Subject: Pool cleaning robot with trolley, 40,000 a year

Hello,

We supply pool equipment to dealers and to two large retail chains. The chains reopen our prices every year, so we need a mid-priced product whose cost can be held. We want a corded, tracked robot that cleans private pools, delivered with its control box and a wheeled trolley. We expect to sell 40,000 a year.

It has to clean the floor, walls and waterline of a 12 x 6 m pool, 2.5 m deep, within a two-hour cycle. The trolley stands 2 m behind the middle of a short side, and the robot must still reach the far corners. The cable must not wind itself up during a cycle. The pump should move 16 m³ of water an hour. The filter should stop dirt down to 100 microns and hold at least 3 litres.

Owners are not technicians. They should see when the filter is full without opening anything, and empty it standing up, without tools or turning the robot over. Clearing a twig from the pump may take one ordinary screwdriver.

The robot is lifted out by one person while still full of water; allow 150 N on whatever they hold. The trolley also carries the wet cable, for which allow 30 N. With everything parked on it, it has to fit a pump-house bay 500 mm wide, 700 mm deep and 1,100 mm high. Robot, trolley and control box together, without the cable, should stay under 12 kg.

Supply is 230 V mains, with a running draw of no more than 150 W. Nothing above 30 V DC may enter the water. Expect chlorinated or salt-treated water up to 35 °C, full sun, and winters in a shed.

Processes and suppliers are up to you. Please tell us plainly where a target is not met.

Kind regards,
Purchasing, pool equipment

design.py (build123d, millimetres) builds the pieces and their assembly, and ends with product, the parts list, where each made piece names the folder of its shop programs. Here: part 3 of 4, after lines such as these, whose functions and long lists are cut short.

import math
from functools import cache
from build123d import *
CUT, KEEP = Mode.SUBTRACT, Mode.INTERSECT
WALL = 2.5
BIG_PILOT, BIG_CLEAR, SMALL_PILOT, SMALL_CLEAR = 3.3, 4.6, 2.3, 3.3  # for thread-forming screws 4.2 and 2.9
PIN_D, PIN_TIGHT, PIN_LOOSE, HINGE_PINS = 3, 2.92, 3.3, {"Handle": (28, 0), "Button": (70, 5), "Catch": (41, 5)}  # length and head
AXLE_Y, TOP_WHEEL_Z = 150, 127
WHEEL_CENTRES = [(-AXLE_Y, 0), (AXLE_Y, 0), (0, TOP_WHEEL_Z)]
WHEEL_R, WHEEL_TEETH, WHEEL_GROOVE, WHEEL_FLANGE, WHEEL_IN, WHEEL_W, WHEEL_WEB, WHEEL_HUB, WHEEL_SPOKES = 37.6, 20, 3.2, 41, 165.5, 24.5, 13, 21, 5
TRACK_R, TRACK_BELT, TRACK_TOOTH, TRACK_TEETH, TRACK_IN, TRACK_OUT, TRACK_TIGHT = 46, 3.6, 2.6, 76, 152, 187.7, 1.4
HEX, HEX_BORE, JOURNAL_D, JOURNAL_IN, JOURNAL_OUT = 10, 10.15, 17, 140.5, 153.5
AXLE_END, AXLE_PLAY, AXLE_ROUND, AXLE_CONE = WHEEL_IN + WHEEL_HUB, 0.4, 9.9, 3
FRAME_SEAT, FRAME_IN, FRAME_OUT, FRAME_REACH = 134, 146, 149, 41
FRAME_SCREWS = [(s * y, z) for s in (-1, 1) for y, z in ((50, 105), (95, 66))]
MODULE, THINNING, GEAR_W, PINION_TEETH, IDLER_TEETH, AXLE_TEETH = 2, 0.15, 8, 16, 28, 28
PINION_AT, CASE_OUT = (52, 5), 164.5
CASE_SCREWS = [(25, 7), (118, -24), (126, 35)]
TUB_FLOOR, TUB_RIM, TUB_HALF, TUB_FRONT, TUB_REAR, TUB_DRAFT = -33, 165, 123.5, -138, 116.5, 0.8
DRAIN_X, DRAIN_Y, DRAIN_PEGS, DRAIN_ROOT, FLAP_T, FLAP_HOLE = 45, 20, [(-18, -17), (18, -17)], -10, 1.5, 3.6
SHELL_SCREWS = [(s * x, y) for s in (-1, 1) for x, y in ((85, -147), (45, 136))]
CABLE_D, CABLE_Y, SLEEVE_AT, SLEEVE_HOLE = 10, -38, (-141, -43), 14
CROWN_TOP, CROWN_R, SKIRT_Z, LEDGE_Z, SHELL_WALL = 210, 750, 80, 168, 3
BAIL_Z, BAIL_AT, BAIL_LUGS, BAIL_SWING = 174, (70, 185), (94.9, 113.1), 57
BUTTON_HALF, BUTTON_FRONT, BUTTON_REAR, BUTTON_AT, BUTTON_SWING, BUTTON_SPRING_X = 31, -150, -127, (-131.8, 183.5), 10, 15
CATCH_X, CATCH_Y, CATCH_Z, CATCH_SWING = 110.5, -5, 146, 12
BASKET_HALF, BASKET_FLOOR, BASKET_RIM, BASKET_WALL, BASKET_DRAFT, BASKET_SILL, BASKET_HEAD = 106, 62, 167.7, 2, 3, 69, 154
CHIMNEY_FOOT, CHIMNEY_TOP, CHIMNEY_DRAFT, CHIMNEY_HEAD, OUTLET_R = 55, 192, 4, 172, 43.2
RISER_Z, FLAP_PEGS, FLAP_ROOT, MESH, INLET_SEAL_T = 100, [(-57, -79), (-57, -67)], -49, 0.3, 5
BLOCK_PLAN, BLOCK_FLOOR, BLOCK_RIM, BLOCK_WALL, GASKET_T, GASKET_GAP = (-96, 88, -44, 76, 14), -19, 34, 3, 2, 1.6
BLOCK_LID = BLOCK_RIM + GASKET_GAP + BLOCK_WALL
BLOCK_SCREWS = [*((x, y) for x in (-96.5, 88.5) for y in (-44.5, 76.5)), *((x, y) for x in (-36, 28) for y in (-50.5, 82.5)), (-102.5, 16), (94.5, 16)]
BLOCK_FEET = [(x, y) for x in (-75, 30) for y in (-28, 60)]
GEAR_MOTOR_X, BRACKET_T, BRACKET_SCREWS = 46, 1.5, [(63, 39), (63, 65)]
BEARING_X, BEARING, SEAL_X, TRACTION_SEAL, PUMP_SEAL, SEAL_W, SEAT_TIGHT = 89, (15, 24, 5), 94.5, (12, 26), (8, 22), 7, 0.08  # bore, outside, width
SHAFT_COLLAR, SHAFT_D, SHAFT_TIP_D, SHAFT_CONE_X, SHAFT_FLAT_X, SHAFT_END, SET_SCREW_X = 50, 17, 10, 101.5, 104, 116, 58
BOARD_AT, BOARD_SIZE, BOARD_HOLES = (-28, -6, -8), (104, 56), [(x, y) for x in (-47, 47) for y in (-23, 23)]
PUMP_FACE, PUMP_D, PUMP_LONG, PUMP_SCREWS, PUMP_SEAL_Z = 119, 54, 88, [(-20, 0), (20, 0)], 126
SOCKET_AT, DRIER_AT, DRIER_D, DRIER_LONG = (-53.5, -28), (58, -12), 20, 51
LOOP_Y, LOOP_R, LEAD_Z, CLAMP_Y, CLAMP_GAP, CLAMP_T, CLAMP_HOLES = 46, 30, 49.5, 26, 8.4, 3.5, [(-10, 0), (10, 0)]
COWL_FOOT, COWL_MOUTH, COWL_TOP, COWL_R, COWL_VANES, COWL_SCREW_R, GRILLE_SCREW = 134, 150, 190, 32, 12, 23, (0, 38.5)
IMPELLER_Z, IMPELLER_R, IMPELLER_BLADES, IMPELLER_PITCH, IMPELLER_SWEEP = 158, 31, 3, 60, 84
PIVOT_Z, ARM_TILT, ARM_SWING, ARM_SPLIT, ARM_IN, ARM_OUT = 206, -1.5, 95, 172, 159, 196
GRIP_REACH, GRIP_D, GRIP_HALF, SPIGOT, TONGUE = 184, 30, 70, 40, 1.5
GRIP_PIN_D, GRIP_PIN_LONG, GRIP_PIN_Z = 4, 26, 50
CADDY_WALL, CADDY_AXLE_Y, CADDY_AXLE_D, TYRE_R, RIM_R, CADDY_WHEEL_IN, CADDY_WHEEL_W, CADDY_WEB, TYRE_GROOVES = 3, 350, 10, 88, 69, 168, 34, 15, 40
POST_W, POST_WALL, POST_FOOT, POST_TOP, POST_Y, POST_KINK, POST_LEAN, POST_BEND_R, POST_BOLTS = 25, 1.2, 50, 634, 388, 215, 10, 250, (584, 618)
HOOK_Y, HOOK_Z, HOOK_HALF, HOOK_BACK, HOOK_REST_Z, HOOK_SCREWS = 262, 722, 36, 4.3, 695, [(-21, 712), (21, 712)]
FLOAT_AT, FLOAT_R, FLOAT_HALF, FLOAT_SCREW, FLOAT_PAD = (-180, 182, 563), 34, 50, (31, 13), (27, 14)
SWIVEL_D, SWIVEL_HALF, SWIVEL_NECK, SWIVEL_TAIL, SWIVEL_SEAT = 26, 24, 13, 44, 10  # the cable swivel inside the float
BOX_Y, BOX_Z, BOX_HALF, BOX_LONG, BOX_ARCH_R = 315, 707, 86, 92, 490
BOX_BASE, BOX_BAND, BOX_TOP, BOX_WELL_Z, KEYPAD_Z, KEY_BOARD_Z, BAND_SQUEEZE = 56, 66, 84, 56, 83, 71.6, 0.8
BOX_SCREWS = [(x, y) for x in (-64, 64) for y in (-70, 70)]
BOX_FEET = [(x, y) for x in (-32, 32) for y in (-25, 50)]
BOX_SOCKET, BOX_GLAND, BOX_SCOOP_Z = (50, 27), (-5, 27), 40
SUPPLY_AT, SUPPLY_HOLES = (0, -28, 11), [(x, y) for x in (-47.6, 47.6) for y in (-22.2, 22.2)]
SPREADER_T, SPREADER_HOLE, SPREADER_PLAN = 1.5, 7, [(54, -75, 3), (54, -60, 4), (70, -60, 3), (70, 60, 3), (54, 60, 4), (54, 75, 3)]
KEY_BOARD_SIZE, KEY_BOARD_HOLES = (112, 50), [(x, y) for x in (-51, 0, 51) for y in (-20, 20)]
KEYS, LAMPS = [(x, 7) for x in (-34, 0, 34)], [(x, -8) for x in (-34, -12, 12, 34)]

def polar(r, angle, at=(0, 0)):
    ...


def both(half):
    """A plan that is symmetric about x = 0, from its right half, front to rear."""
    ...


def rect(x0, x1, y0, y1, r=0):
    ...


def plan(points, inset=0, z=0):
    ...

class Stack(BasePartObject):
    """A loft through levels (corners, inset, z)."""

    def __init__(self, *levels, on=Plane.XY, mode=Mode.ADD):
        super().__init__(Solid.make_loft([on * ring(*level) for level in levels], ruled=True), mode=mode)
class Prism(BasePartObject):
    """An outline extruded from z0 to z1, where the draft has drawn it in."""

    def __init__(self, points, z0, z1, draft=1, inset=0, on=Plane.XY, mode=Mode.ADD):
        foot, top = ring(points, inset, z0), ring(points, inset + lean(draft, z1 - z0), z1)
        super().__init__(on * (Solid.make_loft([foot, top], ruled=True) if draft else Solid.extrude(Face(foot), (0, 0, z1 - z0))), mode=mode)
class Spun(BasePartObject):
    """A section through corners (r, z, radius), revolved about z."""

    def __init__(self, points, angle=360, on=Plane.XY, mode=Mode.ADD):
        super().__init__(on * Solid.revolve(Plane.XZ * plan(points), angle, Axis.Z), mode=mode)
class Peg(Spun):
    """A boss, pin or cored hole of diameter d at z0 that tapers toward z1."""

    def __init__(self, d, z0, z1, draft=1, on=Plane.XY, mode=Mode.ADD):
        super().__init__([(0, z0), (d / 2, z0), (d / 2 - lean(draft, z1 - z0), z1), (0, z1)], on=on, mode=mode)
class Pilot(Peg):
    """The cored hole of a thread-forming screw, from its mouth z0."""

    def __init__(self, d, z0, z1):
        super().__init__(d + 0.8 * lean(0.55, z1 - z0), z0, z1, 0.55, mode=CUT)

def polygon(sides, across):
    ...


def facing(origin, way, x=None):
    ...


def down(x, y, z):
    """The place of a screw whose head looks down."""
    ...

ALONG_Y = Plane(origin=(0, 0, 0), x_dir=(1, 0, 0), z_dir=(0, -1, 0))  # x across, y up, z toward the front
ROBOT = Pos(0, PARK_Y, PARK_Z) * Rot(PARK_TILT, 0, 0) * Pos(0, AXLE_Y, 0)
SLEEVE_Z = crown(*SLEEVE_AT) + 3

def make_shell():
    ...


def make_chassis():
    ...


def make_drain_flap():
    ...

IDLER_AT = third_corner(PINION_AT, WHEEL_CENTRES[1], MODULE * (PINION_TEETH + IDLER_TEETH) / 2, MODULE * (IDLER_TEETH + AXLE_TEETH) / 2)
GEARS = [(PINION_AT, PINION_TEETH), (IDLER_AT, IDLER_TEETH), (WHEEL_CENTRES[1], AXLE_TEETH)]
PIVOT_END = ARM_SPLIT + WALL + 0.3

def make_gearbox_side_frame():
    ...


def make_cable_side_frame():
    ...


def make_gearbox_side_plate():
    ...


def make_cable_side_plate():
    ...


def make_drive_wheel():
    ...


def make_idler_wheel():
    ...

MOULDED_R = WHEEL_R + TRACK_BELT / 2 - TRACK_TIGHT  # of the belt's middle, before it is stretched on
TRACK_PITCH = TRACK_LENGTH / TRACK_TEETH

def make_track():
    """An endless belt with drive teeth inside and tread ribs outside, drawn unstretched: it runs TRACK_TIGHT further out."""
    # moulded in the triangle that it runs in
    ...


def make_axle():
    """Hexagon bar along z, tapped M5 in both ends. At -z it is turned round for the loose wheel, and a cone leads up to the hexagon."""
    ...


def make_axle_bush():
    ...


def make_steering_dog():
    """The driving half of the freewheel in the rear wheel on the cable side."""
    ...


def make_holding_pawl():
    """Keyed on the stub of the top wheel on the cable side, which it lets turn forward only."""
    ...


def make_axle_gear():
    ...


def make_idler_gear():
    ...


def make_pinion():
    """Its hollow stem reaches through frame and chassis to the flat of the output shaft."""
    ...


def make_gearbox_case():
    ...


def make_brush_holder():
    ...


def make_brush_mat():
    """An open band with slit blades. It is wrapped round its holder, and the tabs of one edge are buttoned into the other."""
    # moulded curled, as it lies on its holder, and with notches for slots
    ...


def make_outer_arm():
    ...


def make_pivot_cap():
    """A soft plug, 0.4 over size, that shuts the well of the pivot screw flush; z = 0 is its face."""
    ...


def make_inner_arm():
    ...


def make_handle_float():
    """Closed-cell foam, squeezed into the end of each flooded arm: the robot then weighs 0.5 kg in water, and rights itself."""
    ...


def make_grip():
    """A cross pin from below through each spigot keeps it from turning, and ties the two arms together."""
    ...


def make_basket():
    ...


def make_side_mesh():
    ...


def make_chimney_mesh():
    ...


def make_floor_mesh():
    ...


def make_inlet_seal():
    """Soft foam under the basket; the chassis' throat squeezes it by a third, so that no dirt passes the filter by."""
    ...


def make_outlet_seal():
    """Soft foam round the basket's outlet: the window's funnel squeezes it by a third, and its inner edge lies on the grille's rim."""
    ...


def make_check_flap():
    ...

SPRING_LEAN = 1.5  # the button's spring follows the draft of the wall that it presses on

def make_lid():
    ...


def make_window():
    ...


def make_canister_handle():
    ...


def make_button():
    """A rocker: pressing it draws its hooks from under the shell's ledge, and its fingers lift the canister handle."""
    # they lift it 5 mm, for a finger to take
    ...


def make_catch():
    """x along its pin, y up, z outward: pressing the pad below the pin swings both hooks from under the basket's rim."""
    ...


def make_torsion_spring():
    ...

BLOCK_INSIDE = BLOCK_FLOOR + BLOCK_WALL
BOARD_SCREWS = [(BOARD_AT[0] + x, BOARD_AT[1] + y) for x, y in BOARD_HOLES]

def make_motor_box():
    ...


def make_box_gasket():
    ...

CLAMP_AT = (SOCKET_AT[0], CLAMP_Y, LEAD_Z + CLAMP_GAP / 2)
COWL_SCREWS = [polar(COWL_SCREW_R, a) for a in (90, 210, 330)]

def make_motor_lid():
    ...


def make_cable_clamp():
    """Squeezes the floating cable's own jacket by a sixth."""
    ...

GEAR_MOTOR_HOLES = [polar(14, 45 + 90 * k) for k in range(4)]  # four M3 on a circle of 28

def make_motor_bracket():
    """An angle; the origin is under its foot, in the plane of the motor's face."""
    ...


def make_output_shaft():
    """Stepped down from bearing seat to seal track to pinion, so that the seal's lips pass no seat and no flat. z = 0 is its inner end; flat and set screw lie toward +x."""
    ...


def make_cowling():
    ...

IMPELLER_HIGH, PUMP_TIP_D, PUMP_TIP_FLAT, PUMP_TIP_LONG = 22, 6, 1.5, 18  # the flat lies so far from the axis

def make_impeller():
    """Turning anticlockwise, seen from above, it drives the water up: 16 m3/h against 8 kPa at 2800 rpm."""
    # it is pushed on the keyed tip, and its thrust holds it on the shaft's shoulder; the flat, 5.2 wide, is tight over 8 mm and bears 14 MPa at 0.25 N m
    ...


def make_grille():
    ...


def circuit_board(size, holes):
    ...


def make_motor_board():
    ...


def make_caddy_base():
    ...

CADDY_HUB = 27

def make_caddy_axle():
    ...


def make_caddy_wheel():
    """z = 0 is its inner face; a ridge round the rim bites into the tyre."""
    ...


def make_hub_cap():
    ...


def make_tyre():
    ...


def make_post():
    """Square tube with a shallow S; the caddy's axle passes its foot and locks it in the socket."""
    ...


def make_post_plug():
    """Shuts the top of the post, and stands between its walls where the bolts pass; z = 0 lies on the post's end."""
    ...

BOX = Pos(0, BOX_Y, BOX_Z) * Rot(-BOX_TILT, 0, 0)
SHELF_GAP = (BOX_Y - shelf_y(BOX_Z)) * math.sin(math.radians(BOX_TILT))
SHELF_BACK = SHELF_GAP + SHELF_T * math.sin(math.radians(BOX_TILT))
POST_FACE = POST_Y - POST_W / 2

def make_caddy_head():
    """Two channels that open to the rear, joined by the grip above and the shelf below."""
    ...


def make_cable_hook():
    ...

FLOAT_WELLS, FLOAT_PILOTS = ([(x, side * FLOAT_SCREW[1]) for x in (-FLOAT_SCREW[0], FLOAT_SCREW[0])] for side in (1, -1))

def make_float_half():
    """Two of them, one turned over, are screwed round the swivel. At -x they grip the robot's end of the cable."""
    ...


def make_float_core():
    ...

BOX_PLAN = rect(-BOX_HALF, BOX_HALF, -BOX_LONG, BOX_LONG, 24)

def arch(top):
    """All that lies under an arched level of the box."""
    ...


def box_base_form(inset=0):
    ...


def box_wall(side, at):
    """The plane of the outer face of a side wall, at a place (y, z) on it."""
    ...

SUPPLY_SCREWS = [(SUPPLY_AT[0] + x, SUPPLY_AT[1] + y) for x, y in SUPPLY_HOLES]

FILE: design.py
def make_box_base():
    with BuildPart() as base:
        add(box_base_form())
        add(box_base_form(WALL), mode=CUT)
        with BuildPart(mode=CUT):
            Prism(BOX_PLAN, 30, 80, 0, -5)
            Prism(BOX_PLAN, 30, BOX_WELL_Z + 0.5, 0, 9, mode=CUT)
            add(arch(BOX_BASE), mode=CUT)
        with Locations(*BOX_SCREWS):
            Peg(SMALL_CLEAR, BOX_WELL_Z - 4, BOX_WELL_Z + 1, 0, mode=CUT)
        with Locations(*BOX_FEET):
            Peg(9, 1, -SHELF_GAP)
            Pilot(BIG_PILOT, -SHELF_GAP - 1, 0)
        with Locations(*SUPPLY_SCREWS):
            Peg(6.6, 1, SUPPLY_AT[2])
            Pilot(SMALL_PILOT, SUPPLY_AT[2] + 1, WALL - 0.3)
        for side, at, d in ((-1, BOX_SOCKET, 13.4), (1, BOX_GLAND, 12.4)):
            with Locations((0, *at)):
                Peg(d, side * 76, side * 90, 0, on=Plane.YZ, mode=CUT)
    return base.part


def make_heat_spreader():
    """The supply presses it on the floor of the splashproof box. With 9.5 W lost in all, it runs 22 K and the air inside 17 K over the day."""
    with BuildPart() as plate:
        extrude(plan(both(SPREADER_PLAN)), SPREADER_T, dir=(0, 0, 1))
        with Locations(*SUPPLY_SCREWS):
            Hole(SPREADER_HOLE / 2)
    return plate.part


def make_box_band():
    """Bumper and splash seal between base and lid, with a lip inside each; the screws squeeze it by a seventh."""
    with BuildPart() as band:
        Prism(BOX_PLAN, 40, 70, 0, -0.6)
        add(arch(BOX_BAND + BAND_SQUEEZE), mode=KEEP)
        add(arch(BOX_BASE - BAND_SQUEEZE), mode=CUT)
        with BuildPart():
            Prism(BOX_PLAN, 40, 70, 0, WALL + 0.7)
            add(arch(BOX_BAND + 3), mode=KEEP)
            add(arch(BOX_BASE - 3), mode=CUT)
        Prism(BOX_PLAN, 30, 80, 0, WALL + 2.2, mode=CUT)
    return band.part


KEYPAD_PLAN, FOIL_T = rect(-52, 52, -19, 19, 7), 0.2


@cache
def box_lid_form(inset=0):
    level = lambda top: lambda x, y: top - 0.5 * inset - y * y / (2 * BOX_ARCH_R)
    with BuildPart() as form:
        Stack((BOX_PLAN, inset - 0.3, 45), (BOX_PLAN, inset + 0.4, level(BOX_BAND + 5)), (BOX_PLAN, inset + 4, level(BOX_TOP - 5)), (BOX_PLAN, inset + 16, level(BOX_TOP + 2)), (BOX_PLAN, inset + 17, 100))
        add(arch(BOX_TOP - inset), mode=KEEP)
    return form.part


def make_box_lid():
    with BuildPart() as bosses:
        with Locations(*BOX_SCREWS):
            Peg(5.9, BOX_WELL_Z, 90, -0.6)
        with Locations(*KEY_BOARD_HOLES):
            Peg(6.2, KEY_BOARD_Z + 1.6, 90, -1)
        add(box_lid_form(WALL / 2), mode=KEEP)
    with BuildPart() as lid:
        add(box_lid_form())
        add(box_lid_form(WALL), mode=CUT)
        add(arch(BOX_BAND), mode=CUT)
        add(bosses.part)
        Prism(KEYPAD_PLAN, KEYPAD_Z, 90, 0, -0.3, mode=CUT)
        with Locations(*BOX_SCREWS):
            Pilot(SMALL_PILOT, BOX_WELL_Z - 1, BOX_WELL_Z + 13)
        with Locations(*KEY_BOARD_HOLES):
            Pilot(SMALL_PILOT, KEY_BOARD_Z, KEYPAD_Z - 1.3)
        for d, places in ((18, KEYS), (4, LAMPS)):
            with Locations(*places):
                Peg(d, KEYPAD_Z - 4, 90, 0, mode=CUT)
    return lid.part


def make_keypad_foil():
    with BuildPart() as foil:
        extrude(plan(KEYPAD_PLAN), FOIL_T)
    return foil.part


def make_keypad_board():
    return circuit_board(KEY_BOARD_SIZE, KEY_BOARD_HOLES)


# ---------------------------------------------------------------- bought parts
def pan_screw(d, length, head, high, point):
    """The origin lies under the head, and the shank points to -z."""
    with BuildPart() as screw:
        Spun([(0, -length), (d / 2 - min(point, 0.4 * d), -length), (d / 2, point - length), (d / 2, 0), (head / 2, 0), (head / 2, 0.55 * high), (0.32 * head, high), (0, high)])
        with PolarLocations(0, 2, angular_range=180):  # cross recess
            Prism([(0, 0.3 * high), (0.28 * head, high), (-0.28 * head, high)], -0.06 * head, 0.06 * head, 0, on=Plane.YZ, mode=CUT)
    return screw.part


def tapping_screw(d, length):
    return pan_screw(d, length, 1.9 * d, 0.83 * d, 0.8 * d)


def button_screw(length):
    """ISO 7380 M5."""
    with BuildPart() as screw:
        Spun([(0, -length), (1.9, -length), (2.5, 0.6 - length), (2.5, 0), (4.75, 0), (4.75, 0.4), (3.8, 2.2, 4), (1.9, 2.75), (0, 2.75)])
        Prism(polygon(6, 3), 1.1, 3, 0, mode=CUT)
    return screw.part


def set_screw():
    """ISO 4026 M4 x 5."""
    with BuildPart() as screw:
        Spun([(0, -5), (1.55, -5), (2, -4.5), (2, 0), (0, 0)])
        Prism(polygon(6, 2), -1.5, 1, 0, mode=CUT)
    return screw.part


def washer(bore, d, thick):
    with BuildPart() as disc:
        Spun(rect(bore / 2, d / 2, 0, thick))
    return disc.part


def push_on_washer():
    with BuildPart() as disc:
        Spun([(5.75, 0), (5.75, 0.2), (3.5, 0.2), (1.95, 1.3), (1.85, 1.15), (3.4, 0)])
    return disc.part


def knurled_pin(d, length, head=0):
    r, end = d / 2, length / 2
    top = [(r, end), (head / 2, end), (head / 2, end + 0.8), (0, end + 0.8)] if head else [(r, end - 0.3), (r - 0.3, end), (0, end)]
    with BuildPart() as pin:
        Spun([(0, -end), (r - 0.6, -end), (r, 1.2 - end), *top])
    return pin.part


def hinge_pin(name):
    return knurled_pin(PIN_D, *HINGE_PINS[name])


def wing_nut():
    """DIN 315 M5."""
    with BuildPart() as nut:
        Spun([(0, 0), (5, 0), (4, 6.5), (0, 6.5)])
        Prism(both([(4, 2.3), (12.5, 8, 3), (12.5, 13, 2), (8, 13, 2), (4, 6.5)]), -1, 1, 0, on=ALONG_Y)
        Hole(2.5)
    return nut.part


def thin_nut(d, across, thick):
    with BuildPart() as nut:
        Prism(polygon(6, across), 0, thick, 0)
        Hole(d / 2)
    return nut.part


def lip_seal(d, outside):
    """Two lips; the one with the spring faces +z, toward the water."""
    r, rim = d / 2, outside / 2
    with BuildPart() as seal:
        Spun([(rim - 0.4, 0), (rim, 0.7), (rim, SEAL_W - 0.7), (rim - 0.4, SEAL_W), (rim - 1.5, SEAL_W), (rim - 1.7, 2), (r + 2, 2), (r + 1.8, 3), (r + 2.8, 4.6), (r + 2.4, 6.6), (r + 1.6, 6.6), (r, 5), (r + 1.2, 2.2), (r, 0.6), (r + 0.2, 0.2), (r + 1.5, 0.6), (r + 2, 0)])
    return seal.part


def axle_cap():
    with BuildPart() as cap:
        Spun([(9.75, 0), (9.75, 2.6), (6, 7.4, 10), (0, 7.4), (0, 7), (5.8, 7, 9.6), (9.35, 2.5), (9.35, 0.4), (CADDY_AXLE_D / 2 - 0.15, 2), (CADDY_AXLE_D / 2 - 0.15, 1.7), (9.3, 0)])
    return cap.part


GEARHEAD_D, GEARHEAD_LONG, GEAR_MOTOR_LONG, GEAR_MOTOR_TAGS = 36, 39.5, 96.5, 12


def gearhead():
    with BuildPart() as head:
        Peg(GEARHEAD_D, 0, -GEARHEAD_LONG, 0)
        Peg(22, 0, 2.5, 0)
        with Locations(*GEAR_MOTOR_HOLES):
            Peg(3, 0, -7, 0, mode=CUT)
        Peg(8.2, 3, -7, 0, mode=CUT)
    return head.part


def gear_motor_can():
    with BuildPart() as can:
        Spun([(0, -GEARHEAD_LONG), (17.9, -GEARHEAD_LONG), (17.9, -GEAR_MOTOR_LONG, 1), (5.7, -GEAR_MOTOR_LONG), (5.7, -GEAR_MOTOR_LONG - 2), (0, -GEAR_MOTOR_LONG - 2)])
        with PolarLocations(GEAR_MOTOR_TAGS, 2):
            Prism(rect(-0.25, 0.25, -1.6, 1.6), -GEAR_MOTOR_LONG, -GEAR_MOTOR_LONG - 6, 0)
    return can.part


def gear_motor_shaft():
    with BuildPart() as shaft:
        Spun([(0, -7), (4, -7), (4, 19.6), (3.6, 20), (0, 20)])
        Prism(rect(3, 5, -4, 4), 5, 21, 0, mode=CUT)
    return shaft.part


PUMP_TAGS = 16


def pump_stator():
    with BuildPart() as stator:
        Spun([(4.1, -12), (4.1, 3), (11, 3), (11, 0), (PUMP_D / 2, 0, 1), (PUMP_D / 2, -PUMP_LONG, 2), (9, -PUMP_LONG), (9, -PUMP_LONG - 3, 1), (0, -PUMP_LONG - 3), (0, -12)])
        with Locations(*PUMP_SCREWS):
            Peg(4, 0, -9, 0, mode=CUT)
        with PolarLocations(PUMP_TAGS, 2):
            Prism(rect(-0.4, 0.4, -2.4, 2.4), -PUMP_LONG, -PUMP_LONG - 6, 0)
    return stator.part


def pump_rotor():
    shoulder, r = IMPELLER_Z - PUMP_FACE, PUMP_TIP_D / 2
    end = shoulder + PUMP_TIP_LONG
    with BuildPart() as rotor:
        Spun([(0, -12), (4, -12), (4, shoulder - 1.5), (3.7, shoulder), (r, shoulder), (r, end - 0.5), (r - 0.5, end), (0, end)])
        Prism(rect(PUMP_TIP_FLAT, 5, -4, 4), shoulder, end + 1, 0, mode=CUT)
    return rotor.part


PLUG_AXIS, PLUG_TAIL, SOCKET_DEEP = 14.8, 26, 9
CONTACTS = [polar(3.2, 90 + 120 * k) for k in range(3)]  # plus, minus and data, on both sockets
PLUG_KEY = rect(-0.8, 0.8, -4.8, -3)


def panel_socket():
    """z = 0 is the sealed face of its flange; an M13 thread passes the wall, an M12 thread takes the plug."""
    with BuildPart() as socket:
        Spun([(0, -SOCKET_DEEP), (5.8, -SOCKET_DEEP), (6.5, 0.7 - SOCKET_DEEP), (6.5, 0), (9, 0), (9, 2.5), (6, 2.5), (6, 9), (0, 9)])
        with Locations(*CONTACTS):
            Peg(1.8, -SOCKET_DEEP, -SOCKET_DEEP - 4, 0)
            Peg(1.6, 9, 2, 0, mode=CUT)
        Prism(PLUG_KEY, 9, 4, 0, -0.15, mode=CUT)
    return socket.part


def angled_plug():
    """Moulded on the cable, with a fluted ring nut. In the socket's frame; the cable leaves toward +y."""
    with BuildPart() as plug:
        Spun([(6, 3), (12, 3), (12, 7.3), (8.5, 7.3), (8.2, 22.2, 4), (0, 22.2), (0, 9), (6, 9)])
        with PolarLocations(13.4, 12):
            Peg(4.6, 2, 8, 0, mode=CUT)
        with Locations((0, 0, PLUG_AXIS)):
            Peg(14.4, -6.5, -PLUG_TAIL, 1.5, on=ALONG_Y)
        Prism(PLUG_KEY, 9, 5, 0)
    return plug.part


def swivel_case():
    """Moulded on the robot's length of the cable, which leaves toward -z."""
    r, neck = SWIVEL_D / 2, SWIVEL_NECK / 2
    with BuildPart() as case:
        Spun([(0, -SWIVEL_TAIL), (neck, -SWIVEL_TAIL), (neck, -SWIVEL_HALF), (r, -SWIVEL_HALF, 1.5), (r, SWIVEL_HALF, 1.5), (neck + 0.1, SWIVEL_HALF), (neck + 0.1, SWIVEL_SEAT), (0, SWIVEL_SEAT)])
    return case.part


def swivel_rotor():
    """Moulded on the long length of the cable; its neck ends flush with the float."""
    with BuildPart() as rotor:
        Peg(SWIVEL_NECK, SWIVEL_SEAT, FLOAT_HALF, 0)
    return rotor.part


def cable_gland():
    with BuildPart() as gland:
        Spun([(3.3, -8), (6, -8), (6, 5.5), (8.4, 5.5), (8.4, 17, 6), (6, 22), (3.3, 22)])
        Prism(polygon(6, 15), 0, 3.5, 0)
        Hole(3.3)
    return gland.part


SLEEVE_HIGH = 12


def cable_sleeve():
    """A bend guard that is threaded on the cable; z = 0 lies on its seat."""
    r, neck = CABLE_D / 2, SLEEVE_HOLE / 2
    with BuildPart() as sleeve:
        Spun([(r, -8), (neck - 0.8, -8), (neck + 0.8, -SHELL_WALL - 1), (neck + 0.8, -SHELL_WALL - 0.1), (neck - 0.1, -SHELL_WALL - 0.1), (neck - 0.1, 0), (9.5, 0), (9.5, 2.5), (7.5, 3.5), (6.4, SLEEVE_HIGH), (r, SLEEVE_HIGH)])
    return sleeve.part


MAINS_PLUG_D, MAINS_PLUG_LONG = 38.5, 62


def mains_plug():
    """CEE 7/17, for class II; the pins point to -z."""
    with BuildPart() as plug:
        Spun([(0, 0), (18.4, 0), (18.4, 17.5), (MAINS_PLUG_D / 2, 17.5), (MAINS_PLUG_D / 2, 21.5), (9, 38), (6.2, 38), (5, MAINS_PLUG_LONG), (0, MAINS_PLUG_LONG)])
        with PolarLocations(0, 2):
            Prism(rect(15.9, 20, -2.7, 2.7), -1, 17.5, 0, mode=CUT)  # for the socket's guide ribs
            Prism(rect(-3.75, 3.75, 7, 20), -1, 17.5, 0, mode=CUT)  # for its earth clips
        with PolarLocations(9.5, 2):
            Spun([(0, 0), (2.4, 0), (2.4, -19, 1.6), (0, -19)])
    return plug.part


SUPPLY_IN, SUPPLY_OUT, SUPPLY_HEADER_TOP = (45, 0), (-45, 0), 13


def power_supply():
    with BuildPart() as supply:
        add(circuit_board((101.6, 50.8), SUPPLY_HOLES))
        Prism(rect(-43, 43, -25.4, 25.4), WALL + SPREADER_T - SUPPLY_AT[2], 0, 0)  # base plate with its insulating gap pad
        Prism(rect(-20, 10, -15, 15, 2), 1.6, 29, 0)  # transformer
        with Locations((26, 8), (-31, -8), (-31, 8)):  # capacitors
            Peg(14, 1.6, 27, 0)
        for y in (-22, 19):  # heat sinks
            Prism(rect(-36, 36, y, y + 3), 1.6, 33, 0)
        with Locations(SUPPLY_IN, SUPPLY_OUT):
            Prism(rect(-4, 4, -8, 8), 1.6, SUPPLY_HEADER_TOP, 0)
    return supply.part


def drier_capsule():
    with BuildPart() as capsule:
        Spun([(0, 0), (DRIER_D / 2, 0, 1), (DRIER_D / 2, DRIER_LONG, 1), (0, DRIER_LONG)])
    return capsule.part


# ---------------------------------------------------------------- places
def point(place, *p):
    return [round(v, 3) for v in (place * Pos(*p)).position]


def way(place, *v):
    return [round(c, 6) for c in (place * Pos(*v)).position - place.position]


def spun_on(side, at, z, angle=0):
    return side * Pos(*at, z) * Rot(0, 0, angle)


def meshed(driver, angle, follower):
    """The angle at which the follower's teeth lie in the gaps of the driver."""
    (a, a_teeth), (b, b_teeth) = driver, follower
    line = math.degrees(math.atan2(b[1] - a[1], b[0] - a[0]))
    return line + 180 + ((line - angle) * a_teeth / 360 + 0.5) * 360 / b_teeth


OVER = Rot(180, 0, 0)
FAR, NEAR = SIDES = ROBOT * Location(Plane.YZ), ROBOT * facing((0, 0, 0), (-1, 0, 0), (0, -1, 0))
FRONT, REAR, TOP = WHEEL_CENTRES
NOTCH = 360 / WHEEL_TEETH
REAR_TURN = math.degrees((16 * TRACK_PITCH - AXLE_Y) / MOULDED_R) - 90  # the track's 16th tooth lies in a groove
FRONT_TURN = 180 - REAR_TURN - 4 * NOTCH
IDLER_TURN = meshed(GEARS[2], REAR_TURN, GEARS[1])
PINION_TURN = meshed(GEARS[1], IDLER_TURN, GEARS[0]) % (360 / PINION_TEETH) + 5 * 360 / PINION_TEETH  # the set screw looks up, out of the box
AXLES = [spun_on(FAR, FRONT, 0, FRONT_TURN), spun_on(FAR, REAR, 0, REAR_TURN)]
AXLE_ENDS = [end for axle in AXLES for end in (axle * Pos(0, 0, AXLE_END), axle * OVER * Pos(0, 0, AXLE_END + AXLE_PLAY))]
IDLER_WHEELS = [spun_on(FAR, TOP, WHEEL_IN, 90), spun_on(NEAR, TOP, WHEEL_IN, 90), spun_on(NEAR, REAR, WHEEL_IN, REAR_TURN), spun_on(NEAR, FRONT, WHEEL_IN, -REAR_TURN - 2 * NOTCH)]
STEERING_DOG, BACKSTOP = spun_on(NEAR, FRONT, JOURNAL_OUT, -REAR_TURN), spun_on(NEAR, TOP, JOURNAL_OUT)
STUB_ENDS = [side * Pos(*at, z) for at, z in ((TOP, AXLE_END + AXLE_PLAY), ((0, PIVOT_Z), PIVOT_END)) for side in SIDES]
ARMS = [ROBOT * Pos(0, 0, PIVOT_Z) * Rot(ARM_TILT, 0, 0) * facing((0, 0, 0), (side, 0, 0), (0, 1, 0)) for side in (1, -1)]
GRIP_PINS = [ARMS[0] * facing((GRIP_REACH, GRIP_PIN_LONG / 2 + 0.4 - GRIP_D / 2, z), (0, -1, 0)) for z in (GRIP_PIN_Z, -GRIP_PIN_Z)]
GEAR_MOTOR, SHAFT = spun_on(FAR, PINION_AT, GEAR_MOTOR_X), spun_on(FAR, PINION_AT, 0, PINION_TURN)
PUMP = ROBOT * Pos(0, 0, PUMP_FACE)
SLEEVE = ROBOT * Pos(*SLEEVE_AT, SLEEVE_Z)
SOCKETS = [ROBOT * Pos(*SOCKET_AT, BLOCK_LID), BOX * Location(box_wall(-1, BOX_SOCKET))]
GLAND = BOX * Location(box_wall(1, BOX_GLAND))
CATCHES = [ROBOT * facing((side * CATCH_X, CATCH_Y, CATCH_Z), (side, 0, 0), (0, side, 0)) for side in (1, -1)]
SPRINGS = [ROBOT * Pos(BUTTON_SPRING_X, *BUTTON_AT) * Rot(SPRING_LEAN, 0, 0) * Location(Plane.YZ), *(catch * facing((0, 0, 0), (-1, 0, 0), (0, 0, 1)) for catch in CATCHES)]
CADDY_WHEELS = [facing((side * CADDY_WHEEL_IN, CADDY_AXLE_Y, TYRE_R), (side, 0, 0), (0, side, 0)) * Rot(0, 0, 50) for side in (1, -1)]
FLOAT = Pos(FLOAT_AT) * Rot(-10, 0, 0) * Rot(0, 0, 10) * Rot(0, -90, 0)
SWIVEL = FLOAT * Location(Plane.YZ)
MAINS_PLUG = facing((256, 205, MAINS_PLUG_D / 2), (-0.2, 1, 0), (1, 0.2, 0))
DRAINS = [ROBOT * Pos(x, DRAIN_Y, TUB_FLOOR - FLAP_T) for x in (-DRAIN_X, DRAIN_X)]
FLAP_WASHERS = [*(drain * down(*p, 0) for drain in DRAINS for p in DRAIN_PEGS), *(ROBOT * Pos(*p, RISER_Z + FLAP_T) for p in FLAP_PEGS)]


if __name__ == "__main__":
    screw13, screw16, screw9, long_screw = tapping_screw(4.2, 13), tapping_screw(4.2, 16), tapping_screw(2.9, 9.5), tapping_screw(2.9, 13)
    drain_flap, drive_wheel, idler_wheel, track, axle, bush = make_drain_flap(), make_drive_wheel(), make_idler_wheel(), make_track(), make_axle(), make_axle_bush()
    holder, mat, outer_arm, inner_arm, catch, spring = make_brush_holder(), make_brush_mat(), make_outer_arm(), make_inner_arm(), make_catch(), make_torsion_spring()
    caddy_wheel, tyre, hub_cap, float_half = make_caddy_wheel(), make_tyre(), make_hub_cap(), make_float_half()
    assembly = Compound(children=[
        ROBOT * make_chassis(),  # Chassis-1
        ROBOT * make_shell(),  # Shell-1
        *[ROBOT * Pos(*p, LEDGE_Z) * screw13 for p in SHELL_SCREWS],  # Shell screw
        *[place * drain_flap for place in DRAINS],  # Drain flap
        *[place * push_on_washer() for place in FLAP_WASHERS],  # Flap washer
        FAR * make_gearbox_side_frame(),  # Gearbox side frame-1
        NEAR * make_cable_side_frame(),  # Cable side frame-1

        *[side * Pos(*p, FRAME_SEAT + WALL) * screw13 for side in SIDES for p in FRAME_SCREWS],  # Frame screw
        FAR * make_gearbox_side_plate(),  # Gearbox side plate-1
        NEAR * make_cable_side_plate(),  # Cable side plate-1
        *[side * Pos(0, 0, TRACK_IN) * track for side in SIDES],  # Track
        *[place * axle for place in AXLES],  # Axle
        *[place * holder for place in AXLES],  # Brush holder
        *[place * mat for place in AXLES],  # Brush mat
        *[AXLES[0] * end * Pos(0, 0, JOURNAL_OUT) * bush for end in (Rot(), OVER)],  # Axle bush
        STEERING_DOG * make_steering_dog(),  # Steering dog-1
        BACKSTOP * make_holding_pawl(),  # Holding pawl-1
        *[place * Pos(0, 0, WHEEL_IN) * drive_wheel for place in AXLES],  # Drive wheel
        *[place * idler_wheel for place in IDLER_WHEELS],  # Idler wheel
        *[end * washer(5.3, 15, 1) for end in AXLE_ENDS],  # Axle washer
        *[end * Pos(0, 0, 1) * button_screw(10) for end in AXLE_ENDS],  # Axle screw
        *[end * washer(4.3, 12, 1) for end in STUB_ENDS],  # Stub washer
        *[end * Pos(0, 0, 1) * screw13 for end in STUB_ENDS],  # Stub screw
        AXLES[1] * Pos(0, 0, JOURNAL_OUT) * make_axle_gear(),  # Axle gear-1
        spun_on(FAR, IDLER_AT, JOURNAL_OUT, IDLER_TURN) * make_idler_gear(),  # Idler gear-1
        SHAFT * Pos(0, 0, JOURNAL_OUT) * make_pinion(),  # Pinion-1
        FAR * make_gearbox_case(),  # Gearbox case-1
        *[FAR * Pos(*p, FRAME_OUT + WALL) * screw9 for p in CASE_SCREWS],  # Case screw
        *[place * outer_arm for place in ARMS],  # Outer arm
        *[place * inner_arm for place in ARMS],  # Inner arm
        *[place * Pos(0, 0, ARM_OUT) * make_pivot_cap() for place in ARMS],  # Pivot cap
        *[place * make_handle_float() for place in ARMS],  # Handle float
        ARMS[0] * Pos(GRIP_REACH, 0) * make_grip(),  # Grip-1
        *[place * knurled_pin(GRIP_PIN_D, GRIP_PIN_LONG) for place in GRIP_PINS],  # Grip pin
        ROBOT * make_motor_box(),  # Motor box-1
        *[ROBOT * down(*p, TUB_FLOOR) * screw13 for p in BLOCK_FEET],  # Foot screw
        ROBOT * Pos(0, 0, BLOCK_RIM + (GASKET_GAP - GASKET_T) / 2) * make_box_gasket(),  # Motor box gasket-1
        ROBOT * make_motor_lid(),  # Motor lid-1
        *[ROBOT * Pos(*p, BLOCK_LID) * screw13 for p in BLOCK_SCREWS],  # Motor lid screw
        ROBOT * Pos(CLAMP_AT) * make_cable_clamp(),  # Cable clamp-1
        *[ROBOT * Pos(CLAMP_AT) * Pos(*p, CLAMP_T) * long_screw for p in CLAMP_HOLES],  # Clamp screw
        ROBOT * Pos(GEAR_MOTOR_X, PINION_AT[0], BLOCK_INSIDE) * make_motor_bracket(),  # Motor bracket-1
        *[ROBOT * Pos(*p, BLOCK_INSIDE + BRACKET_T) * screw13 for p in BRACKET_SCREWS],  # Bracket screw
        GEAR_MOTOR * gearhead(),  # Traction gearhead-1
        GEAR_MOTOR * gear_motor_can(),  # Traction motor-1
        SHAFT * Pos(0, 0, GEAR_MOTOR_X) * gear_motor_shaft(),  # Traction motor shaft-1
        *[GEAR_MOTOR * Pos(*p, BRACKET_T) * pan_screw(3, 6, 5.6, 2.4, 0.35) for p in GEAR_MOTOR_HOLES],  # Gearhead screw
        SHAFT * Pos(0, 0, SHAFT_COLLAR) * make_output_shaft(),  # Output shaft-1
        SHAFT * facing((8, 0, SET_SCREW_X), (1, 0, 0)) * set_screw(),  # Set screw-1
        SHAFT * Pos(0, 0, BEARING_X) * washer(BEARING[0], 17.9, BEARING[2]),  # Bearing inner ring-1
        SHAFT * Pos(0, 0, BEARING_X) * washer(18.1, *BEARING[1:]),  # Bearing outer ring-1
        SHAFT * Pos(0, 0, SEAL_X) * lip_seal(*TRACTION_SEAL),  # Traction seal-1
        ROBOT * Pos(BOARD_AT) * make_motor_board(),  # Motor board-1
        *[ROBOT * Pos(*p, BOARD_AT[2] + 1.6) * screw9 for p in BOARD_SCREWS],  # Board screw
        ROBOT * Pos(*DRIER_AT, BLOCK_INSIDE) * drier_capsule(),  # Drier capsule-1
        PUMP * pump_stator(),  # Pump stator-1
        PUMP * pump_rotor(),  # Pump rotor-1
        *[PUMP * Pos(*p, BLOCK_WALL) * washer(4.2, 9, 1) for p in PUMP_SCREWS],  # Sealing washer
        *[PUMP * Pos(*p, BLOCK_WALL + 1) * pan_screw(4, 10, 8, 3.1, 0.5) for p in PUMP_SCREWS],  # Pump screw
        *[ROBOT * Pos(0, 0, PUMP_SEAL_Z + k * SEAL_W) * lip_seal(*PUMP_SEAL) for k in range(2)],  # Pump seal
        ROBOT * make_cowling(),  # Cowling-1
        *[ROBOT * Pos(*p, COWL_FOOT + WALL) * screw9 for p in COWL_SCREWS],  # Cowling screw
        ROBOT * Pos(0, 0, IMPELLER_Z) * make_impeller(),  # Impeller-1
        ROBOT * make_grille(),  # Grille-1
        ROBOT * Pos(*GRILLE_SCREW, COWL_TOP + WALL) * screw9,  # Grille screw-1
        *[place * panel_socket() for place in SOCKETS],  # Socket
        *[place * down(0, 0, -wall) * thin_nut(13, 17, 3) for place, wall in zip(SOCKETS, (BLOCK_WALL, WALL))],  # Socket nut
        *[place * angled_plug() for place in SOCKETS],  # Cable plug
        SLEEVE * cable_sleeve(),  # Cable sleeve-1
        ROBOT * make_basket(),  # Basket-1
        ROBOT * make_side_mesh(),  # Side mesh-1
        ROBOT * make_chimney_mesh(),  # Chimney mesh-1
        ROBOT * Pos(0, 0, BASKET_FLOOR + BASKET_WALL) * make_floor_mesh(),  # Floor mesh-1
        ROBOT * Pos(0, 0, RISER_Z) * make_check_flap(),  # Check flap-1
        ROBOT * Pos(0, 0, BASKET_FLOOR - INLET_SEAL_T) * make_inlet_seal(),  # Inlet seal-1
        ROBOT * Pos(0, 0, CHIMNEY_TOP) * make_outlet_seal(),  # Outlet seal-1
        ROBOT * make_lid(),  # Lid-1
        ROBOT * make_window(),  # Window-1
        ROBOT * make_canister_handle(),  # Canister handle-1
        *[side * Pos(sign * BAIL_AT[0], BAIL_AT[1], sum(BAIL_LUGS) / 2) * hinge_pin("Handle") for side, sign in zip(SIDES, (1, -1))],  # Handle pin
        ROBOT * make_button(),  # Button-1
        FAR * Pos(*BUTTON_AT) * hinge_pin("Button"),  # Button pin-1
        *[place * catch for place in CATCHES],  # Catch
        *[place * Location(Plane.YZ) * hinge_pin("Catch") for place in CATCHES],  # Catch pin
        *[place * spring for place in SPRINGS],  # Torsion spring
        make_caddy_base(),  # Caddy base-1
        facing((0, CADDY_AXLE_Y, TYRE_R), (1, 0, 0)) * make_caddy_axle(),  # Caddy axle-1
        *[place * caddy_wheel for place in CADDY_WHEELS],  # Caddy wheel
        *[place * tyre for place in CADDY_WHEELS],  # Tyre
        *[place * Pos(0, 0, CADDY_HUB + 0.4) * axle_cap() for place in CADDY_WHEELS],  # Axle cap
        *[place * Pos(0, 0, CADDY_WHEEL_W - 1) * hub_cap for place in CADDY_WHEELS],  # Hub cap
        make_post(),  # Post-1
        Pos(0, POST_Y, POST_TOP) * make_post_plug(),  # Post plug-1
        make_caddy_head(),  # Caddy head-1
        *[facing((0, POST_FACE - 3.5, z), (0, -1, 0)) * button_screw(35) for z in POST_BOLTS],  # Post bolt
        *[facing((0, POST_FACE + POST_W, z), (0, 1, 0)) * washer(5.1, 9.2, 1.2) for z in POST_BOLTS],  # Lock washer
        *[facing((0, POST_FACE + POST_W + 1.2, z), (0, 1, 0), (1, 0, 0)) * wing_nut() for z in POST_BOLTS],  # Wing nut
        make_cable_hook(),  # Cable hook-1
        *[facing((x, HOOK_Y - HOOK_BACK + 0.03, z), (0, -1, 0)) * screw16 for x, z in HOOK_SCREWS],  # Hook screw
        *[FLOAT * turn * float_half for turn in (Rot(), OVER)],  # Float half
        SWIVEL * make_float_core(),  # Float core-1
        SWIVEL * swivel_case(),  # Swivel case-1
        SWIVEL * swivel_rotor(),  # Swivel rotor-1
        *[FLOAT * turn * Pos(*p, WALL) * screw9 for turn in (Rot(), OVER) for p in FLOAT_WELLS],  # Float screw
        BOX * make_box_base(),  # Control box base-1
        *[BOX * down(*p, -SHELF_BACK) * screw13 for p in BOX_FEET],  # Shelf screw
        BOX * make_box_band(),  # Control box band-1
        BOX * make_box_lid(),  # Control box lid-1
        *[BOX * down(*p, BOX_WELL_Z - WALL) * long_screw for p in BOX_SCREWS],  # Control box screw
        BOX * Pos(0, 0, KEYPAD_Z) * make_keypad_foil(),  # Keypad foil-1
        BOX * Pos(0, 0, KEY_BOARD_Z) * make_keypad_board(),  # Keypad board-1
        *[BOX * down(*p, KEY_BOARD_Z) * screw9 for p in KEY_BOARD_HOLES],  # Keypad screw
        BOX * Pos(0, 0, WALL) * make_heat_spreader(),  # Heat spreader-1
        BOX * Pos(SUPPLY_AT) * power_supply(),  # Power supply-1
        *[BOX * Pos(*p, SUPPLY_AT[2] + 1.6) * screw9 for p in SUPPLY_SCREWS],  # Supply screw
        GLAND * cable_gland(),  # Cord gland-1
        GLAND * down(0, 0, -WALL) * thin_nut(12, 18, 5),  # Gland nut-1
        MAINS_PLUG * mains_plug(),  # Mains plug-1
    ])

    def copies(name, *numbers):
        return [f"{name}-{n}" for n in numbers]

    def every(name, count):
        return copies(name, *range(1, count + 1))

    def made(folder, material, finish, **more):
        return {"folder": folder, "material": material, "finish": finish, **more}

    def bought(name, material, finish, grams, *threads):
        return {"bought": name, "material": material, "finish": finish, "grams": grams, **({"threads": list(threads)} if threads else {})}

    def standard(name):
        return {"bought": name, "material": "stainless steel 316", "finish": "stainless steel"}

    def thread(male, d, pitch, start, end):
        return {"male": male, "d": d, "pitch": pitch, "from": list(start), "to": list(end)}

    def hinge(name, on, place, axis=(0, 0, 1), **more):
        return {"name": name, "type": "hinge", "on": on, "moves": name, "at": point(place, 0, 0, 0), "axis": way(place, *axis), **more}

    def put(names, place, direction, travel):
        return {"put": [names] if isinstance(names, str) else names, "from": way(place, *direction), "travel": travel}

    def cable(d, finish, *points, moving={}):
        """A cable through points, each left toward the next unless it brings its direction; moving gives the body of those that don't stay with the frame."""
        p = [Vector(q[:3]) for q in points]
        unit = [(b - a).normalized() for a, b in zip(p, p[1:])]
        ahead = [unit[0], *((a + b).normalized() for a, b in zip(unit, unit[1:])), unit[-1]]
        ahead = [Vector(q[3:]).normalized() if q[3:] else a for q, a in zip(points, ahead)]
        return {"d": d, "finish": finish, "through": [[moving.get(k, "frame"), [round(c, 2) for c in q], [round(c, 4) for c in a]] for k, (q, a) in enumerate(zip(p, ahead))]}

    def on(place, *points):
        return [point(place, *p[:3]) + (way(place, *p[3:]) if p[3:] else []) for p in points]

    WORLD, X, Y, Z, BACK_X, BACK_Y, BACK_Z = Location(), (1, 0, 0), (0, 1, 0), (0, 0, 1), (-1, 0, 0), (0, -1, 0), (0, 0, -1)
    BLUE, BLACK, SILVER, GREY, WHITE = "#1e3a9a plastic", "#1c1c1e plastic", "#c0c4cc plastic", "#55575e plastic", "#eeeef0 plastic"
    TRACTION_MOTOR = "planetary gear motor 36 mm, 24 V, 110 rpm, 1.5 N m"
    PUMP_MOTOR = "brushed DC motor 54 mm, 24 V, 75 W, 2800 rpm, 0.25 N m, stainless shaft with a hard-chromed seal track"
    SOCKET = "sealed panel socket, keyed, 3 poles, 60 V 10 A, IP68"
    SWIVEL_NAME = "sealed cable swivel with slip rings, 3 poles, 60 V 10 A, IP68, 300 N pull, turns at 0.02 N m, moulded on its 10 mm cable"
    GLAND_NAME = "cord gland M12 x 1.5 with locknut, cord 3.5 to 7 mm, nylon, IP68"
    BIG, SMALL = "TAPPING 4.2x13", "TAPPING 2.9x9.5"

    pieces = {
        "Chassis": made("chassis", "PP", BLACK), "Shell": made("shell", "ASA", BLUE), "Drain flap": made("drain_flap", "rubber EPDM", "black rubber"),
        "Gearbox side frame": made("gearbox_side_frame", "PP-GF30", BLACK), "Cable side frame": made("cable_side_frame", "PP-GF30", BLACK),
        "Gearbox side plate": made("gearbox_side_plate", "ASA", SILVER), "Cable side plate": made("cable_side_plate", "ASA", SILVER),
        "Track": made("track", "TPU", "black rubber"), "Drive wheel": made("drive_wheel", "acetal (POM)", BLACK), "Idler wheel": made("idler_wheel", "acetal (POM)", BLACK),
        "Axle": made("axle", "stainless steel 316", "stainless steel", threads=[thread(False, 5, 0.8, (0, 0, z), (0, 0, z - math.copysign(12, z))) for z in (AXLE_END, -AXLE_END - AXLE_PLAY)]),
        "Axle bush": made("axle_bush", "acetal (POM)", BLACK), "Steering dog": made("steering_dog", "acetal (POM)", BLACK), "Holding pawl": made("holding_pawl", "acetal (POM)", BLACK),
        "Brush holder": made("brush_holder", "PP", BLACK), "Brush mat": made("brush_mat", "rubber EPDM", "#8f8fa6 rubber"),
        "Axle gear": made("axle_gear", "acetal (POM)", WHITE), "Idler gear": made("idler_gear", "acetal (POM)", WHITE), "Pinion": made("pinion", "acetal (POM)", WHITE), "Gearbox case": made("gearbox_case", "PP", BLACK),
        "Outer arm": made("outer_arm", "PP", BLUE), "Inner arm": made("inner_arm", "PP", BLUE), "Handle float": made("handle_float", "foam", "white"), "Grip": made("grip", "PP", "#172a6e plastic"),
        "Pivot cap": made("pivot_cap", "TPE", BLUE),
        "Motor box": made("motor_box", "PP-GF30", BLACK), "Motor lid": made("motor_lid", "PP-GF30", BLACK), "Motor box gasket": made("box_gasket", "rubber EPDM", "black rubber"),
        "Cable clamp": made("cable_clamp", "PP-GF30", BLACK), "Motor bracket": made("motor_bracket", "galvanised steel DX51D", "zinc steel"), "Motor board": made("motor_board", "FR4", "green"),
        "Output shaft": made("output_shaft", "stainless steel 316", "stainless steel", threads=[thread(False, 4, 0.7, (SHAFT_D / 2, 0, SET_SCREW_X - SHAFT_COLLAR), (4, 0, SET_SCREW_X - SHAFT_COLLAR))]),
        "Cowling": made("cowling", "PP", BLACK), "Impeller": made("impeller", "PP-GF30", GREY), "Grille": made("grille", "ASA", "#9a9ea8 plastic"),
        "Basket": made("basket", "ABS", GREY), "Check flap": made("check_flap", "rubber EPDM", "black rubber"), "Inlet seal": made("inlet_seal", "foam", "black rubber"), "Outlet seal": made("outlet_seal", "foam", "black rubber"),
        "Side mesh": made("side_mesh", "fabric", "white fabric"), "Chimney mesh": made("chimney_mesh", "fabric", "white fabric"), "Floor mesh": made("floor_mesh", "fabric", "white fabric"),
        "Lid": made("lid", "ASA", BLUE), "Window": made("window", "PC", "clear"), "Canister handle": made("canister_handle", "ASA", BLUE),
        "Button": made("button", "ASA", "#f2cf1d plastic"), "Catch": made("catch", "acetal (POM)", "#f2cf1d plastic"),
        "Torsion spring": made("torsion_spring", "stainless spring steel 301", "stainless steel"),
        "Caddy base": made("caddy_base", "PP", BLACK), "Caddy axle": made("caddy_axle", "mild steel S235", "zinc steel"), "Caddy wheel": made("caddy_wheel", "PP", "#303136 plastic"),
        "Tyre": made("tyre", "foam", "#7d8492 rubber"), "Hub cap": made("hub_cap", "PP", "#303136 plastic"), "Post": made("post", "mild steel S235", "grey paint"),
        "Post plug": made("post_plug", "PP", BLACK), "Caddy head": made("caddy_head", "PP", BLACK), "Cable hook": made("cable_hook", "PP", BLACK),
        "Float half": made("float_half", "PP", "#4c4e60 plastic"), "Float core": made("float_core", "foam", "white"),
        "Control box base": made("box_base", "PC-ABS V0", WHITE), "Control box band": made("box_band", "TPE", "#2c3040 rubber"), "Control box lid": made("box_lid", "PC-ABS V0", WHITE),
        "Keypad foil": made("keypad_foil", "PET", "#2c3040 plastic", flexible=True), "Keypad board": made("keypad_board", "FR4", "green"), "Heat spreader": made("heat_spreader", "aluminium 1050-H14", "aluminium"),
        **{f"{name} screw": standard(BIG) for name in ("Shell", "Frame", "Stub", "Foot", "Motor lid", "Bracket", "Shelf")},
        **{f"{name} screw": standard(SMALL) for name in ("Case", "Board", "Cowling", "Grille", "Float", "Keypad", "Supply")},
        "Hook screw": standard("TAPPING 4.2x16"), "Control box screw": standard("TAPPING 2.9x13"), "Clamp screw": standard("TAPPING 2.9x13"),
        "Axle screw": bought("button head screw M5 x 10, A4, with nylon locking patch", "stainless steel 316", "stainless steel", 2.4, thread(True, 5, 0.8, (0, 0, 0), (0, 0, -10))),
        "Post bolt": standard("ISO7380 M5x35"), "Wing nut": standard("DIN315 M5"),
        "Lock washer": bought("spring lock washer M5, DIN 127 B, 5.1 x 9.2 x 1.2", "stainless spring steel 301", "stainless steel", 0.4),
        "Gearhead screw": standard("ISO7045 M3x6"), "Pump screw": standard("ISO7045 M4x10"), "Set screw": standard("ISO4026 M4x5"),  # these three are wetted with thread locker
        "Sealing washer": bought("sealing washer M4, 4.2 x 9 x 1, A4 with bonded EPDM lip", "stainless steel 316", "stainless steel", 0.3),
        **{f"{name} pin": bought(f"hinge pin 3 x {length}, A4, knurled under its flat head", "stainless steel 316", "stainless steel", round(0.056 * length, 1)) for name, (length, head) in HINGE_PINS.items() if head},
        "Handle pin": bought("coiled spring pin 3 x 28, light duty, ISO 8751, A4", "stainless steel 316", "stainless steel", 0.8),
        "Grip pin": bought("knurled pin 4 x 26, A4", "stainless steel 316", "stainless steel", 2.6),
        "Flap washer": {**bought("push-on washer for a 4 mm peg, 11.5 across, stainless", "stainless spring steel 301", "stainless steel", 0.2), "flexible": True},
        "Axle washer": bought("large washer ISO7093 M5, 15 x 1, A4", "stainless steel 316", "stainless steel", 1.2),
        "Stub washer": bought("large washer ISO7093 M4, 12 x 1, A4", "stainless steel 316", "stainless steel", 0.8),
        "Bearing inner ring": {"bought": "BEARING 6802"}, "Bearing outer ring": {"bought": "BEARING 6802"},
        "Traction seal": bought("twin-lip rotary shaft seal 12 x 26 x 7 for water, 2 bar, nbr, stainless spring", "rubber", "black rubber", 6),
        "Pump seal": bought("twin-lip rotary shaft seal 8 x 22 x 7 for water pumps, 2 bar at 3000 rpm, nbr, stainless spring", "rubber", "black rubber", 5),
        "Traction gearhead": bought(TRACTION_MOTOR, "steel and zinc", "steel", 182, *(thread(False, 3, 0.5, (*p, 0), (*p, -7)) for p in GEAR_MOTOR_HOLES)),
        "Traction motor": bought(TRACTION_MOTOR, "zinc steel", "grey zinc steel", 215), "Traction motor shaft": bought(TRACTION_MOTOR, "steel C45", "steel", 11),
        "Pump stator": bought(PUMP_MOTOR, "zinc steel", "zinc steel", 680, *(thread(False, 4, 0.7, (*p, 0), (*p, -9)) for p in PUMP_SCREWS)),
        "Pump rotor": bought(PUMP_MOTOR, "stainless steel 316", "stainless steel", 25),
        "Drier capsule": bought("silica gel capsule 20 x 51", "HDPE", "white plastic", 13),
        "Socket": bought(SOCKET, "PA6", "black plastic", 7, thread(True, 13, 1, (0, 0, 0), (0, 0, -SOCKET_DEEP)), thread(True, 12, 1, (0, 0, 2.5), (0, 0, 9))),
        "Socket nut": bought("panel nut M13 x 1, nylon", "PA6", "black plastic", 1, thread(False, 13, 1, (0, 0, 0), (0, 0, 3))),
        "Cable plug": bought("sealed angled plug with ring nut, keyed, 3 poles, 60 V 10 A, IP68, moulded on its 10 mm cable", "PA6", "black plastic", 16, thread(False, 12, 1, (0, 0, 3), (0, 0, 9))),
        "Swivel case": bought(SWIVEL_NAME, "PA6", "black plastic", 45), "Swivel rotor": bought(SWIVEL_NAME, "PA6", "black plastic", 12),
        "Cable sleeve": bought("snap-in cable sleeve for a 14 mm hole in a 3 mm wall, 10 mm cable, EPDM", "rubber", "black rubber", 2.5),
        "Axle cap": {**bought("push-on axle cap for 10 mm, domed", "spring steel", "zinc steel", 2.3), "flexible": True},
        "Power supply": bought("open frame power supply 230 V to 30 V, 6.7 A (8 A peak), 200 W, 94% efficient, class II, conduction cooled to 85 C at its base, with mains fuse and thermal cut-out", "FR4", "green", 270),
        "Cord gland": bought(GLAND_NAME, "PA6", "black plastic", 4, thread(True, 12, 1.5, (0, 0, 0), (0, 0, -8))),
        "Gland nut": bought("locknut M12 x 1.5, nylon", "PA6", "black plastic", 1, thread(False, 12, 1.5, (0, 0, 0), (0, 0, 5))),
        "Mains plug": bought("two-pin mains plug to CEE 7/17 with a round grip, 250 V 10 A, moulded on its cord", "PVC", "black plastic", 38),
    }

    MESHES = ["Floor mesh-1", "Side mesh-1", "Chimney mesh-1"]
    bodies = {
        "frame": ["Chassis-1"],
        "impeller": ["Pump rotor-1", "Impeller-1"],
        "traction": ["Traction motor shaft-1", "Output shaft-1", "Set screw-1", "Bearing inner ring-1", "Pinion-1"],
        "idler gear": ["Idler gear-1"],
        "front brush": ["Axle-1", "Brush holder-1", "Brush mat-1", "Drive wheel-1", *every("Axle bush", 2), *copies("Axle washer", 1, 2), *copies("Axle screw", 1, 2)],
        "rear brush": ["Axle-2", "Brush holder-2", "Brush mat-2", "Drive wheel-2", "Axle gear-1", "Steering dog-1", *copies("Axle washer", 3, 4), *copies("Axle screw", 3, 4)],
        "far top wheel": ["Idler wheel-1"], "near top wheel": ["Idler wheel-2"], "near front wheel": ["Idler wheel-3"], "steering wheel": ["Idler wheel-4"],
        "carrying handle": [*every("Outer arm", 2), *every("Inner arm", 2), *every("Handle float", 2), "Grip-1", *every("Grip pin", 2), *every("Pivot cap", 2)],
        "lid": ["Lid-1", "Window-1", *every("Handle pin", 2), "Button pin-1", *every("Catch pin", 2), *every("Torsion spring", 3)],
        "canister handle": ["Canister handle-1"], "button": ["Button-1"], "far catch": ["Catch-1"], "near catch": ["Catch-2"],
        "swivel": ["Swivel rotor-1"],
        "canister": ["Basket-1", *MESHES, "Check flap-1", *copies("Flap washer", 5, 6), "Inlet seal-1", "Outlet seal-1"],
        **{f"{name} caddy wheel": copies("Caddy wheel", n) + copies("Tyre", n) + copies("Hub cap", n) for n, name in ((1, "far"), (2, "near"))},
    }

    joins = [
        *([f"Track-{n}", "Caddy base-1", "rests"] for n in (1, 2)),
        *([f"Drain flap-{n}", "Chassis-1", "press"] for n in (1, 2)), ["Check flap-1", "Basket-1", "press"], *([sheet, "Basket-1", "glue"] for sheet in (*MESHES, "Inlet seal-1", "Outlet seal-1")),
        *([f"Flap washer-{n}", "Chassis-1" if n < 5 else "Basket-1", "clamp"] for n in range(1, 7)),
        *([f"{name} side plate-1", f"{name} side frame-1", "snap"] for name in ("Gearbox", "Cable")),
        *([f"{a}-{n}", f"{b}-{n}", how] for n in (1, 2) for a, b, how in (("Brush mat", "Brush holder", "press"), ("Outer arm", "Inner arm", "weld"), ("Pivot cap", "Outer arm", "press"), ("Tyre", "Caddy wheel", "press"), ("Hub cap", "Caddy wheel", "snap"))),
        *([f"Axle cap-{n}", "Caddy axle-1", "clamp"] for n in (1, 2)),
        ["Impeller-1", "Pump rotor-1", "press"], *([seal, "Motor lid-1", "press"] for seal in every("Pump seal", 2)), ["Traction seal-1", "Motor box-1", "press"],
        ["Bearing outer ring-1", "Motor box-1", "press"], ["Bearing inner ring-1", "Output shaft-1", "press"], ["Drier capsule-1", "Motor box-1", "press"], ["Cable sleeve-1", "Shell-1", "snap"],
        ["Window-1", "Lid-1", "weld"], *([pin, "Lid-1", "press"] for pin in (*every("Handle pin", 2), "Button pin-1", *every("Catch pin", 2))),
        ["Float core-1", "Swivel case-1", "press"], ["Keypad foil-1", "Control box lid-1", "glue"], *([f"Grip pin-{n}", other, "press"] for n in (1, 2) for other in ("Grip-1", f"Inner arm-{n}")),
    ]

    FREED, CANISTER_LIFT = {"canister handle": BAIL_SWING, "button": BUTTON_SWING}, 200
    joints = [
        hinge("impeller", "frame", PUMP),
        hinge("traction", "frame", GEAR_MOTOR),
        hinge("idler gear", "frame", spun_on(FAR, IDLER_AT, JOURNAL_OUT)),
        hinge("rear brush", "frame", AXLES[1]), hinge("front brush", "frame", AXLES[0]),
        hinge("far top wheel", "frame", IDLER_WHEELS[0]), hinge("near top wheel", "frame", IDLER_WHEELS[1], BACK_Z),
        hinge("near front wheel", "frame", IDLER_WHEELS[2], BACK_Z), hinge("steering wheel", "frame", IDLER_WHEELS[3], BACK_Z),
        hinge("carrying handle", "frame", ARMS[0], range=[0, ARM_SWING], holds_by="hand"),
        {"name": "canister", "type": "slide", "on": "frame", "moves": "canister", "at": point(ROBOT, 0, 0, LEDGE_Z), "axis": way(ROBOT, *Z), "range": [0, CANISTER_LIFT], "comes_out": True, "holds_by": "hand", "after": FREED},
        hinge("button", "lid", FAR * Pos(*BUTTON_AT), range=[0, BUTTON_SWING], after={"canister handle": 3}),  # its fingers raise the handle so far
        hinge("canister handle", "lid", FAR * Pos(*BAIL_AT), BACK_Z, range=[0, BAIL_SWING], holds_by=["Handle pin-1", "Canister handle-1"]),
        *(hinge(name, "lid", place, X, range=[0, CATCH_SWING], after={**FREED, "canister": CANISTER_LIFT}) for name, place in zip(("far catch", "near catch"), CATCHES)),
        # with both catches pressed it is the basket that drops away from the lid
        {"name": "lid", "type": "slide", "on": "canister", "moves": "lid", "at": point(ROBOT, 0, 0, BASKET_RIM), "axis": way(ROBOT, *Z), "range": [0, 40], "comes_out": True,
         "holds_by": "hand", "after": {**FREED, "canister": CANISTER_LIFT, "far catch": CATCH_SWING, "near catch": CATCH_SWING}},
        *(hinge(f"{name} caddy wheel", "frame", place) for name, place in zip(("far", "near"), CADDY_WHEELS)),
        hinge("swivel", "frame", SWIVEL),
    ]

    order = [
        {"group": "gear motor", "steps": [{"put": ["Traction gearhead-1", "Traction motor-1", "Traction motor shaft-1"]}, put("Motor bracket-1", FAR, Z, 25), put(every("Gearhead screw", 4), FAR, Z, 10)]},
        {"group": "output", "steps": [{"put": ["Output shaft-1"]}, put(["Bearing inner ring-1", "Bearing outer ring-1"], FAR, Z, 30)]},
        {"group": "pump", "steps": [
            {"put": ["Motor lid-1"]}, put(["Pump stator-1", "Pump rotor-1"], ROBOT, BACK_Z, 150), put(every("Sealing washer", 2), ROBOT, Z, 20), put(every("Pump screw", 2), ROBOT, Z, 30),
            *(put(seal, ROBOT, Z, 55) for seal in every("Pump seal", 2)), put("Socket-1", ROBOT, Z, 16), put("Socket nut-1", ROBOT, BACK_Z, 12)]},
        {"group": "motor block", "steps": [
            # the shaft comes from outside, pressed by its outer ring, and lines the gear motor up before that is screwed down
            {"put": ["Motor box-1"]}, put("@gear motor", ROBOT, Z, 60), put("@output", FAR, Z, 55), put("Set screw-1", SHAFT, X, 30), put(every("Bracket screw", 2), ROBOT, Z, 65), put("Traction seal-1", FAR, Z, 25),
            put(["Motor board-1", "Drier capsule-1"], ROBOT, Z, 55), put(every("Board screw", 4), ROBOT, Z, 55), put("Motor box gasket-1", ROBOT, Z, 5), put("@pump", ROBOT, Z, 20),
            put(every("Motor lid screw", 10), ROBOT, Z, 16), put("Cable plug-1", ROBOT, Z, 10), put("Cable clamp-1", ROBOT, Z, 10), put(every("Clamp screw", 2), ROBOT, Z, 16),
            put("Cowling-1", ROBOT, Z, 45), put(every("Cowling screw", 3), ROBOT, Z, 65),
            put("Impeller-1", ROBOT, Z, 35), put("Grille-1", ROBOT, Z, 6), put("Grille screw-1", ROBOT, Z, 12)]},
        *({"group": f"brush {n}", "steps": [{"put": [f"Brush holder-{n}"]}, {"put": [f"Brush mat-{n}"], "in_place": "wound"}]} for n in (1, 2)),
